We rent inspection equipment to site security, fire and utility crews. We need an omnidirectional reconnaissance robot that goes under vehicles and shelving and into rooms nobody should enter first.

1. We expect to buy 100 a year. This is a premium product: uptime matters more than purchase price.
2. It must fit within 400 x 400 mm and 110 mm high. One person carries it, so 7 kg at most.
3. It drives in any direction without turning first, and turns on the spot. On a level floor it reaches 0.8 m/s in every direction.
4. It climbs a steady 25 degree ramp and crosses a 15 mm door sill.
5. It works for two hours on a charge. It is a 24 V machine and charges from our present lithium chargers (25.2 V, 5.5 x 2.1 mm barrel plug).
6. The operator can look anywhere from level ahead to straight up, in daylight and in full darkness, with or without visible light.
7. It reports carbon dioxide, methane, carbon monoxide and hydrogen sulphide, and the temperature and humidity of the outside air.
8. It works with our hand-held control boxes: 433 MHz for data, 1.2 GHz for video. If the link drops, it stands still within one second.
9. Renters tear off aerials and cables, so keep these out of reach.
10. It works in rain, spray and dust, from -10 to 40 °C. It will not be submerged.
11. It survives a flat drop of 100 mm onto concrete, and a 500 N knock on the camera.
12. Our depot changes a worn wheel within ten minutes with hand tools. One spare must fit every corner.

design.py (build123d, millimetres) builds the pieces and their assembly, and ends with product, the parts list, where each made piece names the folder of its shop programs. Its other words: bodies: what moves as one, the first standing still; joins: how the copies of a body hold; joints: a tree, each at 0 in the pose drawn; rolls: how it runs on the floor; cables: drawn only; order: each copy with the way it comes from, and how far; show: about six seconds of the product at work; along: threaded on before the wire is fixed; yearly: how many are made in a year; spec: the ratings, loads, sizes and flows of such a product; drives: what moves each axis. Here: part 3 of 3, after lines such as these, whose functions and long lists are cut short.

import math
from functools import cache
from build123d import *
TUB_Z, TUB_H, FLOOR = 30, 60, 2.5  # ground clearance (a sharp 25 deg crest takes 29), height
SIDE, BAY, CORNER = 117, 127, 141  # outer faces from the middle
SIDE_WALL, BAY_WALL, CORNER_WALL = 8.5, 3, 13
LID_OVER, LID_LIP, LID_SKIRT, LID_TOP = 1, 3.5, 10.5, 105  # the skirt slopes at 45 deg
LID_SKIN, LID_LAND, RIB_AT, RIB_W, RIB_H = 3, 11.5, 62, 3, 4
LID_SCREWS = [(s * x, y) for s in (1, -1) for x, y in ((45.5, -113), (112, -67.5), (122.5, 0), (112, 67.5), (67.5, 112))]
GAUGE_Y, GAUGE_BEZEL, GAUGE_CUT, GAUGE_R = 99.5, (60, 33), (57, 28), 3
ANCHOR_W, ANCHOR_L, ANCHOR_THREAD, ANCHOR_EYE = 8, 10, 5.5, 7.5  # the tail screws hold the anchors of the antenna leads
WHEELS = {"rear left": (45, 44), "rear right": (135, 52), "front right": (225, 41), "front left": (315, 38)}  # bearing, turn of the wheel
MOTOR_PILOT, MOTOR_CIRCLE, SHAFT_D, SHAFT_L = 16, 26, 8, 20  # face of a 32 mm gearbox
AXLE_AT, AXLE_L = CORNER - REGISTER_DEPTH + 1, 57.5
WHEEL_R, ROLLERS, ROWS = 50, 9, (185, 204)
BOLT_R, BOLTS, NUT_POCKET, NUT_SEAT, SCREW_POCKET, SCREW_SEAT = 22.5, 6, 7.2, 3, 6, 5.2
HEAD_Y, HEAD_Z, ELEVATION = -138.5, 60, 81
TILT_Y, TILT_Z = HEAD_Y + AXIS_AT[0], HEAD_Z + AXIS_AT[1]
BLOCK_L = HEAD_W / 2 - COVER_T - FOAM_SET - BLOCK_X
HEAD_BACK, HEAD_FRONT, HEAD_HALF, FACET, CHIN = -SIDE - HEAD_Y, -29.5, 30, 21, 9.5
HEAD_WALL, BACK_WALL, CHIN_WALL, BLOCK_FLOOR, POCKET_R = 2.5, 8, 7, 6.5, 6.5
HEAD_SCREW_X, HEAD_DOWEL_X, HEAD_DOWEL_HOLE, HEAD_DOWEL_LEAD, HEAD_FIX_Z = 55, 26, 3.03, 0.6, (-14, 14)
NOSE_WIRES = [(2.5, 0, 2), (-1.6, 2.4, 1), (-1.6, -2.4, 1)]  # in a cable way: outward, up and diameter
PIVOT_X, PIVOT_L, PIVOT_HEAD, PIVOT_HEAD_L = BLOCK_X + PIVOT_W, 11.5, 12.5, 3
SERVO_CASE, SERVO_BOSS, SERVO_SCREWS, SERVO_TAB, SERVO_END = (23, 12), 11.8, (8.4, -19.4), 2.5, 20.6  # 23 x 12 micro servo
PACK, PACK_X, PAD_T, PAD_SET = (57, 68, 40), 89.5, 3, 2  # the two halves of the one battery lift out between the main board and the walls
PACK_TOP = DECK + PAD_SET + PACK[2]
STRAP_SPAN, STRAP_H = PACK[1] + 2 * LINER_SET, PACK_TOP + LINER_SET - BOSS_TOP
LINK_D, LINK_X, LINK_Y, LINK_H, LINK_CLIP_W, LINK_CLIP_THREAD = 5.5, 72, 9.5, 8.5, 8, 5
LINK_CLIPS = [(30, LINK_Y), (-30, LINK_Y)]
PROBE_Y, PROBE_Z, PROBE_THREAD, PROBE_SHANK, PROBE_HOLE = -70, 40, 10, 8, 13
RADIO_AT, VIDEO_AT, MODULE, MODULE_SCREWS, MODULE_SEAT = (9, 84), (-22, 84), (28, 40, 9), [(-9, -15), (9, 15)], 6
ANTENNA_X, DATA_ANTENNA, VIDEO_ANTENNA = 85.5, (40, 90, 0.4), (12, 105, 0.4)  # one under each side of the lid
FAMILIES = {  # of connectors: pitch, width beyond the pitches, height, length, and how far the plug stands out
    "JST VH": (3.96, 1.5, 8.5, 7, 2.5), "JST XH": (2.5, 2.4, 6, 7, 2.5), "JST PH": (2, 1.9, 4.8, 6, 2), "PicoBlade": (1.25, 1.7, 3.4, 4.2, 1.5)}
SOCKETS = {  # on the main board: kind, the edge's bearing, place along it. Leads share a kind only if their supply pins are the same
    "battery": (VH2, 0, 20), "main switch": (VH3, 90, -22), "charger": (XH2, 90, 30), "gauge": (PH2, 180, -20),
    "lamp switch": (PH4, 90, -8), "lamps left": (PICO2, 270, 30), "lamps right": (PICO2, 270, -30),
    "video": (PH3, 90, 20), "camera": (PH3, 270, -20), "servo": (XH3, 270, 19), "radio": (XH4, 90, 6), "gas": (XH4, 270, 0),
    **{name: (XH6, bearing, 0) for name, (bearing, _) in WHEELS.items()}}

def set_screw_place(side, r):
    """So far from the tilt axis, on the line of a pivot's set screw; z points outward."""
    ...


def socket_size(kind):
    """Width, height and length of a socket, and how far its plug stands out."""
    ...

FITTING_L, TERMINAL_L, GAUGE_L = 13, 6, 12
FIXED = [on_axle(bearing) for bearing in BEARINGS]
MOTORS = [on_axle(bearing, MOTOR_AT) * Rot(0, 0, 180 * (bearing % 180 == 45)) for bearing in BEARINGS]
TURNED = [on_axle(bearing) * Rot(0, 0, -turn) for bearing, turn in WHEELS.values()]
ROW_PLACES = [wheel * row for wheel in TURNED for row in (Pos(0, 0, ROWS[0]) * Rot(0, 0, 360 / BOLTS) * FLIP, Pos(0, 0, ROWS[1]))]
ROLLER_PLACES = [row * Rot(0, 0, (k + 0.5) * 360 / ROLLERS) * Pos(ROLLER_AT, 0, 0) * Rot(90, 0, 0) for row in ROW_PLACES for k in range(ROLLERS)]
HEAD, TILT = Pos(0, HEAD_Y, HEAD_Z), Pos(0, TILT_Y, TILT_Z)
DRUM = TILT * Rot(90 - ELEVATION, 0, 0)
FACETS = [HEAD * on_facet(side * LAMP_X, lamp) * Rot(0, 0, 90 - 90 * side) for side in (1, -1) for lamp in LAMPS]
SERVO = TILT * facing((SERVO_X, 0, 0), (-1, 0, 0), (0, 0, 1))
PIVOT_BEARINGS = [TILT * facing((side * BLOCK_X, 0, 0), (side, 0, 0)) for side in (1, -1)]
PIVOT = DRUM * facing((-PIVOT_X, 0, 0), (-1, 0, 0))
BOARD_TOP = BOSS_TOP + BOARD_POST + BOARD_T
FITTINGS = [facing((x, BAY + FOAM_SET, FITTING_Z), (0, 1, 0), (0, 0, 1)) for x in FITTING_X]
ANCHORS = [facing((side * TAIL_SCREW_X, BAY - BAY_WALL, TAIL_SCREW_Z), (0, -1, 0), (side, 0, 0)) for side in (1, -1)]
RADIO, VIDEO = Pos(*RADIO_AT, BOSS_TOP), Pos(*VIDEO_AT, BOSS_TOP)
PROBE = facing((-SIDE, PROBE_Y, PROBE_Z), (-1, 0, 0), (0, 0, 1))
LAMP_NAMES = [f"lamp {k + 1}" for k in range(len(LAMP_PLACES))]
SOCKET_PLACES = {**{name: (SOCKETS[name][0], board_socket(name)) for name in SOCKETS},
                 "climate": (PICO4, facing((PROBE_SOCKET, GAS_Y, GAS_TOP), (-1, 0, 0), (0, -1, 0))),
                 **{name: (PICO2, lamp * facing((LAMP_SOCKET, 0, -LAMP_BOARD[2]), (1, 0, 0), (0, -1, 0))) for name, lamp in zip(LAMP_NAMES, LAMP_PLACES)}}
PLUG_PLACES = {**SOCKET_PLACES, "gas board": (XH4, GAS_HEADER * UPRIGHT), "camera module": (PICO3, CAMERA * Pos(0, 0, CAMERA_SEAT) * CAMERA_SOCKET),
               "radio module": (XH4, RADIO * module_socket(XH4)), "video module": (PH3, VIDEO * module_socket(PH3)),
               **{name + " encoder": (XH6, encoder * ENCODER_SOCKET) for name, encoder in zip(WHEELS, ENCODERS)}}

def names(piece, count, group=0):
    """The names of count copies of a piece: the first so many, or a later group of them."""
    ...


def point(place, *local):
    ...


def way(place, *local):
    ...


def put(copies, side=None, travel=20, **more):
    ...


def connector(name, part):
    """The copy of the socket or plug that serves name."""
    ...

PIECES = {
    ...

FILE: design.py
    # Every screw and post that runs in metal is set with medium threadlocker; no join says so
    **{name: {"bought": size, "finish": "stainless steel"} for name, size in {
        "Lid screw": "ISO4762 M3x12", "Flange screw": "ISO4762 M3x12", "Head screw": "ISO4762 M4x16", "End screw": "ISO4762 M6x16", "Mount screw": "ISO4762 M3x8", "Horn screw": "ISO4762 M2x6",
        "Servo screw": "ISO4762 M2x5", "Spline screw": "ISO4762 M2.5x6", "Motor screw": "ISO10642 M3x8", "Radio screw": "ISO4762 M3x12", "Strap screw": "ISO7380 M3x6",
        "Board screw": "ISO7380 M3x6", "Set screw": "ISO4026 M4x5", "Plate screw": "TAPPING 2.9x13", "Wheel nut": "ISO10511 M4", "Clip screw": "ISO7380 M3x6",
        "Dowel": "ISO2338 3x10", "Stop pin": "ISO2338 8x14", "Drive pin": "ISO2338 2x6", "Tail screw": "ISO7380 M3x8", "Roller pin": "ISO2338 3x26"}.items()},
}

PER_WHEEL = {"Axle": 1, "Motor shaft": 1, "Motor key": 1, "Axle bearing inner ring": 2, "Inner spacer": 1, "Hub spacer": 1, "Key": 1, "Wheel hub": 1, "End washer": 1, "End screw": 1,
             "Wheel face plate": 2, "Wheel core plate": 2, "Plate screw": 2 * BOLTS, "Wheel bolt": BOLTS // 2, "Wheel nut": BOLTS // 2, "Roller pin": 2 * ROLLERS}
WHEEL_NAMES = [name + " wheel" for name in WHEELS]
SENSORS = ["Carbon dioxide sensor-1", "Methane sensor-1", "Carbon monoxide sensor-1", "Hydrogen sulphide sensor-1"]
ANTENNAS = ["Foil antenna-1", "Video antenna-1"]
ROLLER_NUMBERS = range(1, len(ROLLER_PLACES) + 1)
BODIES = {
    "chassis": ["Tub-1"],
    **{wheel: [copy for piece, count in PER_WHEEL.items() for copy in names(piece, count, w)] for w, wheel in enumerate(WHEEL_NAMES)},
    "camera": ["Camera drum-1", "Hollow pivot-1", "Drive pivot-1", *names("Set screw", 2), "Pivot grommet-1", *names("Pivot bearing inner ring", 2),
               *names("Drive pin", 2), "Coupling disc-1", "Servo spline-1", "Servo horn-1", "Spline screw-1", *names("Horn screw", 2),
               "Camera-1", "Camera plug-1", "Camera lens-1", "Infrared emitters-1", "Camera gasket-1", "Face plate-1", *names("Face screw", 4)],
    **{f"roller {k}": [f"Roller tyre-{k}", f"Roller sleeve-{k}"] for k in ROLLER_NUMBERS},
}
JOINTS = [
    *({"name": wheel, "type": "hinge", "on": "chassis", "moves": wheel, "at": point(axle, 0, 0, sum(ROWS) / 2), "axis": way(axle, 0, 0, 1)} for wheel, axle in zip(WHEEL_NAMES, FIXED)),
    {"name": "tilt", "type": "hinge", "on": "chassis", "moves": "camera", "at": [0, TILT_Y, TILT_Z], "axis": [-1, 0, 0], "range": [-ELEVATION, 90 - ELEVATION]},
    *({"name": f"roller {k}", "type": "hinge", "on": WHEEL_NAMES[(k - 1) // (2 * ROLLERS)], "moves": f"roller {k}", "at": point(place, 0, 0, 0), "axis": way(place, 0, 0, 1)}
      for k, place in zip(ROLLER_NUMBERS, ROLLER_PLACES)),
]
HOSTS = {"radio module": "Data radio-1", "video module": "Video transmitter-1", **{name + " encoder": f"Encoder-{w + 1}" for w, name in enumerate(WHEELS)},
         "gas board": "Gas header-1", "camera module": "Camera-1", **{name: connector(name, "socket") for name in SOCKET_PLACES}}

JOINS = [
    *([f"Roller tyre-{k}", f"Roller sleeve-{k}", "overmould"] for k in ROLLER_NUMBERS),
    *([part, "Tub-1", "press"] for part in names("Dowel", 6) + names("Grommet", 2)),
    *([liner, f"Battery strap-{k + 1}", "glue"] for k in range(2) for liner in names("Strap liner", 4, k)),
    *([sleeve, post, "press"] for sleeve, post in zip(names("Post sleeve", 4), names("Pack post", 4))), ["Stop pin-1", "Pivot block-1", "press"],
    *([sleeve, "Lid-1", "press"] for sleeve in names("Lid sleeve", len(LID_SCREWS))),
    ["Pivot bearing outer ring-1", "Servo block-1", "press"], ["Pivot bearing outer ring-2", "Pivot block-1", "press"],
    *([pin, "Drive pivot-1", "press"] for pin in names("Drive pin", 2)), *(["Coupling disc-1", pin, "press"] for pin in names("Drive pin", 2) + names("Horn screw", 2)),
    ["Pivot grommet-1", "Hollow pivot-1", "press"], *([f"Circlip-{w + 1}", f"Corner housing-{w + 1}", "snap"] for w in range(4)),
    *([fitting, "Tub-1", "snap"] for fitting in (*names("Rocker switch", 2), "Charging socket-1")), ["Battery gauge-1", "Lid-1", "snap"],
    *([antenna, "Lid-1", "glue"] for antenna in ANTENNAS), *([pad, "Tub-1", "glue"] for pad in names("Battery pad", 2) + names("Wall liner", 2)),
    ["Vent membrane-1", "Tub-1", "glue"], ["Vent gasket-1", "Tub-1", "glue"],
    *([part, f"Lamp board-{k + 1}", "solder"] for k in range(6) for part in (f"Lamp-{k + 1}", *names("Lamp nut", 2, k), HOSTS[LAMP_NAMES[k]])),
    *([part, "Gas board-1", "solder"] for part in (*names("Cell socket", 12), HOSTS["gas board"], HOSTS["climate"])),
    *([sensor, socket, "press"] for k, sensor in enumerate(SENSORS) for socket in names("Cell socket", 3, k)),  # spring fingers grip the pins
    *([HOSTS[name], "Main board-1", "solder"] for name in SOCKETS),  # by pins through the board, which are left out
    *([connector(name, "plug"), HOSTS[name], "press"] for name in PLUG_PLACES),  # a plug holds by its contacts and locking ramp
]


# ---- Order of assembly
def roller_steps(k):
    axis = way(ROLLER_PLACES[k - 1], 0, 0, 1)
    return {"group": f"roller {k}", "steps": [put(f"Roller sleeve-{k}"), put(f"Roller tyre-{k}", axis, 22), put(f"Roller pin-{k}", axis, 26)]}


def row_steps(r):
    up, numbers = way(ROW_PLACES[r], 0, 0, 1), ROLLER_NUMBERS[r * ROLLERS:(r + 1) * ROLLERS]
    return {"group": f"row {r + 1}", "steps": [
        put(f"Wheel core plate-{r + 1}"), *(step for k in numbers for step in (roller_steps(k), put(f"@roller {k}", up))),
        put(f"Wheel face plate-{r + 1}", up), put(names("Plate screw", BOLTS, r), up)]}


def wheel_steps(w):
    out, back, n = way(FIXED[w], 0, 0, 1), way(FIXED[w], 0, 0, -1), w + 1
    return [{"group": f"wheel {n}", "steps": [
        put(f"Wheel hub-{n}"), row_steps(2 * w), put(f"@row {2 * w + 1}", out, 30), row_steps(2 * w + 1), put(f"@row {2 * w + 2}", out),
        put(names("Wheel nut", BOLTS // 2, w), out, 10), put(names("Wheel bolt", BOLTS // 2, w), back, 45)]},
        put(f"Hub spacer-{n}", out, 25), put(f"Key-{n}", way(TURNED[w], 1, 0, 0), 8),
        put(f"@wheel {n}", out, 25), put(f"End washer-{n}", out, 30), put(f"End screw-{n}", out, 40)]


def drive_steps(w):
    """Bearing and spacer are threaded on the axle, which centres them. The closed housing then slides over the motor's shaft and key."""
    out, back, n = way(FIXED[w], 0, 0, 1), way(FIXED[w], 0, 0, -1), w + 1
    bearings = [[f"Axle bearing {which} ring-{2 * w + k}" for which in ("outer", "inner")] for k in (1, 2)]
    return [
        put([f"{part}-{n}" for part in ("Gearbox", "Motor", "Encoder", "Motor shaft", "Motor key")], path=[way(FIXED[w], 0, 0, -SHAFT_L - 1), [0, 0, TUB_H]]),
        put(names("Motor screw", 4, w), out), put(f"Flange gasket-{n}", out),
        {"group": f"housing {n}", "steps": [
            put(f"Corner housing-{n}"), put(bearings[1], back, 40), put(f"Outer spacer-{n}", back, 32),
            {"group": f"axle {n}", "steps": [put(f"Axle-{n}"), put(bearings[0], out, AXLE_L), put(f"Inner spacer-{n}", out, AXLE_L)]},
            put(f"@axle {n}", back, AXLE_L + 2), put(f"Circlip-{n}", back, 8)]},
        put(f"@housing {n}", out, 25), put(names("Flange screw", 4, w), out, 25)]


def lamp_steps(k):
    normal, side = way(FACETS[k], 0, 0, 1), 1 if k < 3 else -1
    return [{"group": f"lamp {k + 1}", "steps": [put(f"Lamp board-{k + 1}"), put([f"Lamp-{k + 1}", *names("Lamp nut", 2, k)], normal, 6),
                                                put(HOSTS[LAMP_NAMES[k]], way(FACETS[k], 0, 0, -1), 6), put(f"Lamp gasket-{k + 1}", normal, 6)]},
            put(f"@lamp {k + 1}", path=[way(FACETS[k], 0, 0, -3.2), [side * BLOCK_L, 0, 0]]), put(names("Lamp screw", 2, k), normal, 10)]


def plug_step(name):
    return put(connector(name, "plug"), way(PLUG_PLACES[name][1], 0, 0, 1), 7)


def block_steps(s, block, *more):
    """A light block with its bearing and its lamps, plugged to their lead, goes on its own two dowels, over its two O-rings."""
    lamps = range(3 * s, 3 * s + 3)
    return [{"group": block.lower(), "steps": [
        put(f"{block}-1"), put([f"Pivot bearing {which} ring-{s + 1}" for which in ("outer", "inner")], way(PIVOT_BEARINGS[s], 0, 0, -1), 8),
        *(step for k in lamps for step in lamp_steps(k)), *(plug_step(LAMP_NAMES[k]) for k in lamps), *more]},
        put(names("Head seal", 2, s), AHEAD, 5), put(f"@{block.lower()}", AHEAD, 60), put(names("Head screw", 2, s), BEHIND)]


ABOVE, BELOW, PLUS_X, MINUS_X, AHEAD, BEHIND, SIGHT = [0, 0, 1], [0, 0, -1], [1, 0, 0], [-1, 0, 0], [0, -1, 0], [0, 1, 0], way(DRUM, 0, 0, 1)
ORDER = [
    put("Tub-1"), put(names("Dowel", 2), ABOVE, 8), put(names("Dowel", 6)[2:], AHEAD, 8),
    # The nose wall is the head's frame. The drum goes over the stop pin and on its hollow pivot, and comes on with that block; the drive pivot pins it from the other pocket
    *block_steps(0, "Servo block"), *block_steps(1, "Pivot block", put("Stop pin-1", PLUS_X, 12), put("Camera drum-1", PLUS_X, 10), put("Hollow pivot-1", MINUS_X, 60)),
    {"group": "drive pivot", "steps": [put("Drive pivot-1"), put(names("Drive pin", 2), PLUS_X, 6), put("Coupling disc-1", PLUS_X, 6)]},
    put("@drive pivot", PLUS_X, 60), put(names("Set screw", 2), way(DRUM * set_screw_place(1, 0), 0, 0, 1), 25),
    # The servo plugs into the rubber disc, and comes out again with one cover and two screws off
    put(names("Servo spacer", 2), PLUS_X, 55),
    {"group": "servo", "steps": [
        put("Servo plate-1"), put(["Servo-1", "Servo spline-1"], PLUS_X, 15), put(names("Servo screw", 2), PLUS_X, 25),
        {"group": "horn", "steps": [put("Servo horn-1"), put(names("Horn screw", 2), PLUS_X, 8)]}, put("@horn", MINUS_X, 8), put("Spline screw-1", MINUS_X, 8)]},
    put("@servo", PLUS_X, 45), put(names("Mount screw", 2), PLUS_X, 35),
    # The camera's lead is led, small plug first, through the nose wall and the hollow pivot and out of the drum's face
    {"group": "camera module", "steps": [put(["Camera-1", "Camera lens-1", "Infrared emitters-1"]), plug_step("camera module"), put("Camera gasket-1", SIGHT, 6)]},
    put("@camera module", SIGHT, 28), put("Face plate-1", SIGHT, 6), put(names("Face screw", 4), SIGHT, 10),
    # All the head's plugs pass the open cable ways; the split grommets then close round the leads
    put("Pivot grommet-1", MINUS_X, 16), put(names("Grommet", 2), BEHIND),
    *(step for s, (cover, out) in enumerate((("Servo cover-1", PLUS_X), ("Pivot cover-1", MINUS_X)))
      for step in (put(f"Cover gasket-{s + 1}", out, 6), put(cover, out, 6), put(names("Cover screw", 3, s), out, 10))),
    # The probe's plug passes its tapped hole first; once the motors are in, its lead is laid over the gearbox
    {"group": "probe", "steps": [put("Climate probe-1"), put("Probe seal-1", PLUS_X, 10)]}, put("@probe", MINUS_X, 12),
    *(step for w in range(4) for step in drive_steps(w)), *(plug_step(name + " encoder") for name in WHEELS),
    *(step for k, fitting in enumerate((*names("Rocker switch", 2), "Charging socket-1"))
      for step in ({"group": f"fitting {k + 1}", "steps": [put(fitting), put(f"Fitting gasket-{k + 1}", AHEAD, 22)]}, put(f"@fitting {k + 1}", BEHIND, 25))),
    put(names("Cable anchor", 2), ABOVE, 25),
    *(step for k in (1, 2) for step in ({"group": f"tail screw {k}", "steps": [put(f"Tail screw-{k}"), put(f"Sealing washer-{k}", AHEAD, 10)]}, put(f"@tail screw {k}", BEHIND, 12))),
    put(["Data radio-1", "Video transmitter-1"], ABOVE, TUB_H), put(names("Radio screw", 4), ABOVE, TUB_H),
    put("Vent membrane-1", BELOW, 10), put("Vent guard-1", BELOW, 10), put(names("Guard screw", 2), BELOW, 10), put("Vent gasket-1", ABOVE, TUB_H),
    put(names("Short standoff", 4) + names("Long standoff", 4) + names("Pack post", 4), ABOVE, TUB_H), put(names("Post sleeve", 4), ABOVE, TUB_H),
    {"group": "controller", "steps": [put("Main board-1"), put([HOSTS[name] for name in SOCKETS], ABOVE, 10), put(names("Link clip", 2), ABOVE, 10), put(names("Clip screw", 2), BELOW, 10)]},
    put("@controller", ABOVE), put(names("Lid post", 4), ABOVE, 12),
    {"group": "gas", "steps": [put("Gas board-1"), put([HOSTS["gas board"], HOSTS["climate"], *names("Cell socket", 12)], ABOVE, 8), put(SENSORS, BELOW, 8)]},
    put("@gas", ABOVE, TUB_H), put(names("Board screw", 4), ABOVE, 45),
    # Both halves of the battery go in together, and their link is pressed into its clips
    put(names("Battery pad", 2) + names("Wall liner", 2), ABOVE, TUB_H), put(names("Battery pack", 2), ABOVE, TUB_H),
    *(step for k in range(2) for step in ({"group": f"strap {k + 1}", "steps": [put(f"Battery strap-{k + 1}"), put(names("Strap liner", 4, k), BELOW, STRAP_H)]}, put(f"@strap {k + 1}", ABOVE, TUB_H))),
    put(names("Strap screw", 4), ABOVE, TUB_H), *(plug_step(name) for name in (*SOCKETS, "gas board", "climate", "radio module", "video module")),
    put("Lid gasket-1", ABOVE, 10),
    {"group": "lid", "steps": [
        put("Lid-1"), put(names("Lid sleeve", len(LID_SCREWS)), ABOVE, 16), put(ANTENNAS, BELOW, 15),
        {"group": "gauge", "steps": [put(["Battery gauge-1", "Gauge screen-1", "Gauge button-1"]), put("Gauge gasket-1", BELOW, 15)]}, put("@gauge", ABOVE, 16)]},
    put("@lid", ABOVE), put(names("Lid screw", len(LID_SCREWS)), ABOVE, 22),
    *(step for w in range(4) for step in wheel_steps(w)),
]


# ---- Cables
def via(at, heading, body="chassis"):
    return [body, list(at), list(heading)]


def at_plug(name, leaving=True, shift=0.0, body="chassis"):
    kind, place = PLUG_PLACES[name]
    _, height, _, out = socket_size(kind)
    return via(point(place, shift, height / 2, out), way(place, 0, 0, 1 if leaving else -1), body)


def cable(d, finish, *through):
    return {"d": d, "finish": finish, "through": list(through)}


def motor_cable(name, motor):
    return cable(3.2, "black rubber", at_plug(name), via(point(motor, *((18, 15) if way(motor, 1, 0, 0)[2] > 0 else (-18, 15)), -42), way(motor, -0.8 * way(motor, 1, 0, 0)[2], 0.6, 0)),
                 via(point(motor, 0, 18.3, -62), way(motor, 0, 0, -1)), at_plug(name + " encoder", False))


def through_nose(side, wire):
    """Two points in the cable way between the tub and a light block."""
    ends = (SIDE_WALL - SIDE + 2, HEAD_Y + HEAD_BACK - BACK_WALL - 1)
    dx, dz, _ = NOSE_WIRES[wire]
    return [via((side * (HEAD_SCREW_X + dx), y, HEAD_Z + dz), AHEAD) for y in ends]


def lamp_cables(side, socket):
    """One lead with four plugs puts three lamps in series."""
    lamps, pole = LAMP_NAMES[:3] if side > 0 else LAMP_NAMES[3:], FAMILIES["PicoBlade"][0] / 2
    d = NOSE_WIRES[1][2]
    return [cable(d, "red rubber", at_plug(socket, shift=-pole), *through_nose(side, 1), *beside_servo(side, 1), at_plug(lamps[0], False, -pole)),
            *(cable(d, "white rubber", at_plug(a, shift=pole), at_plug(b, False, -pole)) for a, b in zip(lamps, lamps[1:])),
            cable(d, "black rubber", at_plug(socket, shift=pole), *through_nose(side, 2), *beside_servo(side, 2), at_plug(lamps[2], False, pole))]


def beside_servo(side, wire):
    """A wire's way between the servo and the walls of its pocket; the other block's wires lie alike."""
    return [via(point(HEAD, side * x, y, z), (side * dx, dy, dz)) for (x, y, z), (dx, dy, dz) in POCKET_WAYS[wire]]


def to_fitting(name, k, d, finish):
    return cable(d, finish, at_plug(name), via(point(FITTINGS[k], 0, 0, -FITTING_L - TERMINAL_L), BEHIND))


def antenna_cable(module, k):
    """A coaxial lead that clips onto its module and is held in its anchor; the U.FL plug is left out"""
    side = 1 - 2 * k
    up, *loop = [via((side * u, v, z), (side * du, dv, dz)) for (u, v, z), (du, dv, dz) in ANTENNA_LOOP]
    return cable(1.2, "grey rubber", via(point(module, side * 11, 8, MODULE[2]), ABOVE), up, via(point(ANCHORS[k], 0, 0, ANCHOR_EYE), (side, 0, 0)), *loop,
                 via((side * ANTENNA_X, 0, LID_TOP - LID_SKIN - 1), BEHIND))


PACK_LEAD, LEAD_Z = (PACK_X + 20, 20, PACK_TOP), BOARD_TOP + 5
PROBE_WAY = [((-97, -67, 58), ABOVE), ((-74, -74, 71), (1, -0.3, 0))]  # over the gearbox
# The lid's leads lie in loops of about 150 mm, so that it can be lifted to unplug them: points and headings
ANTENNA_LOOP = [((23, 106, 70), (0.2, 0.8, 0.6)), ((50, 108, 78), (1, -1, 0.2)), ((88, 70, 83), (0.5, -1, 0)), ((100, 30, 95), AHEAD), ((102, -15, 96), AHEAD), ((93, -26, 98), MINUS_X)]
GAUGE_LOOP = [((-70, 45, 88), BEHIND), ((-86, 72, 90), (-0.5, 1, 0)), ((-76, 94, 88), (1, 0.5, 0)), ((-52, 101, 90), (1, 0.2, 0.2))]
GAUGE_LEAD = (0.1 - GAUGE_CUT[0] / 2, GAUGE_Y + 8, LID_TOP - 9)
POCKET_WAYS = [[((57.5, 6, 7), ABOVE), ((58, -0.5, 17.5), AHEAD), ((60, -6, 13.5), (0.3, 0, -1))],
               [((55, 9.5, 9), (0.5, 0, 1)), ((61, 6, 16.5), (0, -0.5, 1))],
               [((53.4, 9.5, -10), BELOW), ((55, 0, -22), AHEAD), ((61, -16, -12), (0, -0.6, 1))]]
# Supply rails
#   24 V: one battery (21.6 to 25.2 V, 10 A) on one VH plug, through the 10 A fuse F1 in its clips and the main switch. Its halves are in series, on a link
#         with the balance taps that the battery's maker wires in for good. The switch cuts the drives and all else. The charging socket feeds the
#         battery ahead of the switch, through the fuse F2 and a diode; the battery's own board stops the charge outside 0 to 45 C.
#         What the motors give back while the battery takes no charge goes into the brake chopper: U9 switches Q2 and 10 ohm across the rail at 27.8 V
#         and off at 27.0 V. That takes 77 W in a stop (6 J) and 7 W for good (under 6 W down 25 deg at 0.2 m/s). The suppressor D4 clips spikes at 35 V.
#   12 V, 1.5 A: step-down U6, for the camera, the video transmitter and the two lamp strings.
#   5 V, 2 A: step-down U7, on a polymer capacitor of 40 milliohm, for the servo, the data radio and the gas board.
#   3.3 V, 0.3 A: regulator U8, for the controller U1, the accelerometer U10, which tells the slope, and the encoders.
# Loads and inputs
#   Wheel motors, 1.05 A rated and 2.5 A peak: bridges U2 to U5 (3.6 A, limited to 2.5 A), which also brake them. One six-core lead each, on XH
#         plugs of 3 A, carries the motor's two wires and the encoder's supply and two channels to the controller's timers. 10 k on each bridge input
#         keeps the wheels off while the controller is blank or in reset, where its watchdog puts it if it hangs.
#   Tilt servo: 5 V and a pulse from the controller, three-core lead through the nose wall.
#   Camera: 12 V and video, through the hollow pivot; the video goes on to the transmitter.
#   Lamps: two strings of three on PicoBlade plugs of 1 A, 0.25 A each, through the lamp switch and the transistor Q1.
#   Gas board: 5 V and I2C, which go on to the climate probe by its own lead.
#   Data radio: 5 V and serial; the controller stops the wheels half a second after the link is lost, and holds them by their encoders.
#   Battery gauge: switched 24 V.
CABLES = [
    *(motor_cable(name, motor) for name, motor in zip(WHEELS, MOTORS)),
    cable(3.6, "red rubber", at_plug("battery"), via((PACK_LEAD[0] - 15, PACK_LEAD[1], LEAD_Z), PLUS_X), via(PACK_LEAD, BELOW)),
    cable(LINK_D, "black fabric", via((LINK_X, LINK_Y, PACK_TOP), ABOVE), *(via((x, LINK_Y, BOARD_TOP + LINK_H), MINUS_X) for x in (LINK_X - 18, *(x for x, _ in LINK_CLIPS), 18 - LINK_X)),
          via((-LINK_X, LINK_Y, PACK_TOP), BELOW)),
    to_fitting("main switch", 0, 3.6, "red rubber"), to_fitting("lamp switch", 1, 2, "yellow rubber"), to_fitting("charger", 2, 2.6, "red rubber"),
    cable(2, "black rubber", at_plug("gauge"), *(via(*place) for place in GAUGE_LOOP), via(GAUGE_LEAD, PLUS_X)),
    cable(2.6, "grey rubber", at_plug("radio"), at_plug("radio module", False)),
    cable(2.4, "yellow rubber", at_plug("video"), at_plug("video module", False)),
    antenna_cable(RADIO, 0), antenna_cable(VIDEO, 1),
    cable(2.6, "grey rubber", at_plug("gas"), at_plug("gas board", False)),
    cable(2, "grey rubber", via(point(PROBE, 0, 0, -PROBE_SHANK), PLUS_X), *(via(*place) for place in PROBE_WAY), at_plug("climate", False)),
    cable(2, "orange rubber", at_plug("servo"), *through_nose(1, 0), *beside_servo(1, 0), via(point(SERVO, 6, 0, 3 - SERVO_END), BELOW)),
    cable(2, "yellow rubber", at_plug("camera"), *through_nose(-1, 0), via((-44, TILT_Y, TILT_Z), PLUS_X), via(point(PIVOT, 0, 0, PIVOT_HEAD_L + 2), PLUS_X, "camera"),
          via(point(PIVOT, 0, 0, 2 - PIVOT_L), PLUS_X, "camera"), at_plug("camera module", False, body="camera")),
    *lamp_cables(1, "lamps left"), *lamp_cables(-1, "lamps right"),
]

product = {
    "name": "Omnidirectional reconnaissance robot",
    "yearly": 100,
    "pieces": PIECES,
    "bodies": BODIES,
    "joins": JOINS,
    "joints": JOINTS,
    "drives": [*({"joint": wheel, "by": [f"Gearbox-{w + 1}", f"Motor shaft-{w + 1}"], "rated": 0.8, "peak": 2, "speed": 1140} for w, wheel in enumerate(WHEEL_NAMES)),
               {"joint": "tilt", "by": ["Servo-1", "Servo spline-1"], "rated": 0.1, "peak": 0.3, "speed": 60}],
    "rolls": {"along": AHEAD, "wheels": [[wheel, *names("Roller tyre", 2 * ROLLERS, w)] for w, wheel in enumerate(WHEEL_NAMES)]},
    "cables": CABLES,
    "order": ORDER,
    "show": [{"move": {"tilt": -ELEVATION}, "seconds": 1.4}, {"light": True, "seconds": 0.5}, {"move": {"roll": 400}, "seconds": 2},
             {"move": {"tilt": 90 - ELEVATION}, "seconds": 1.5}, {"move": {"roll": 0, "tilt": 0}, "seconds": 1.5}],
    "spec": {"size": [364, 364, 107], "grams": 6100, "volts": 24, "watts": 40, "run_hours": 2},
}
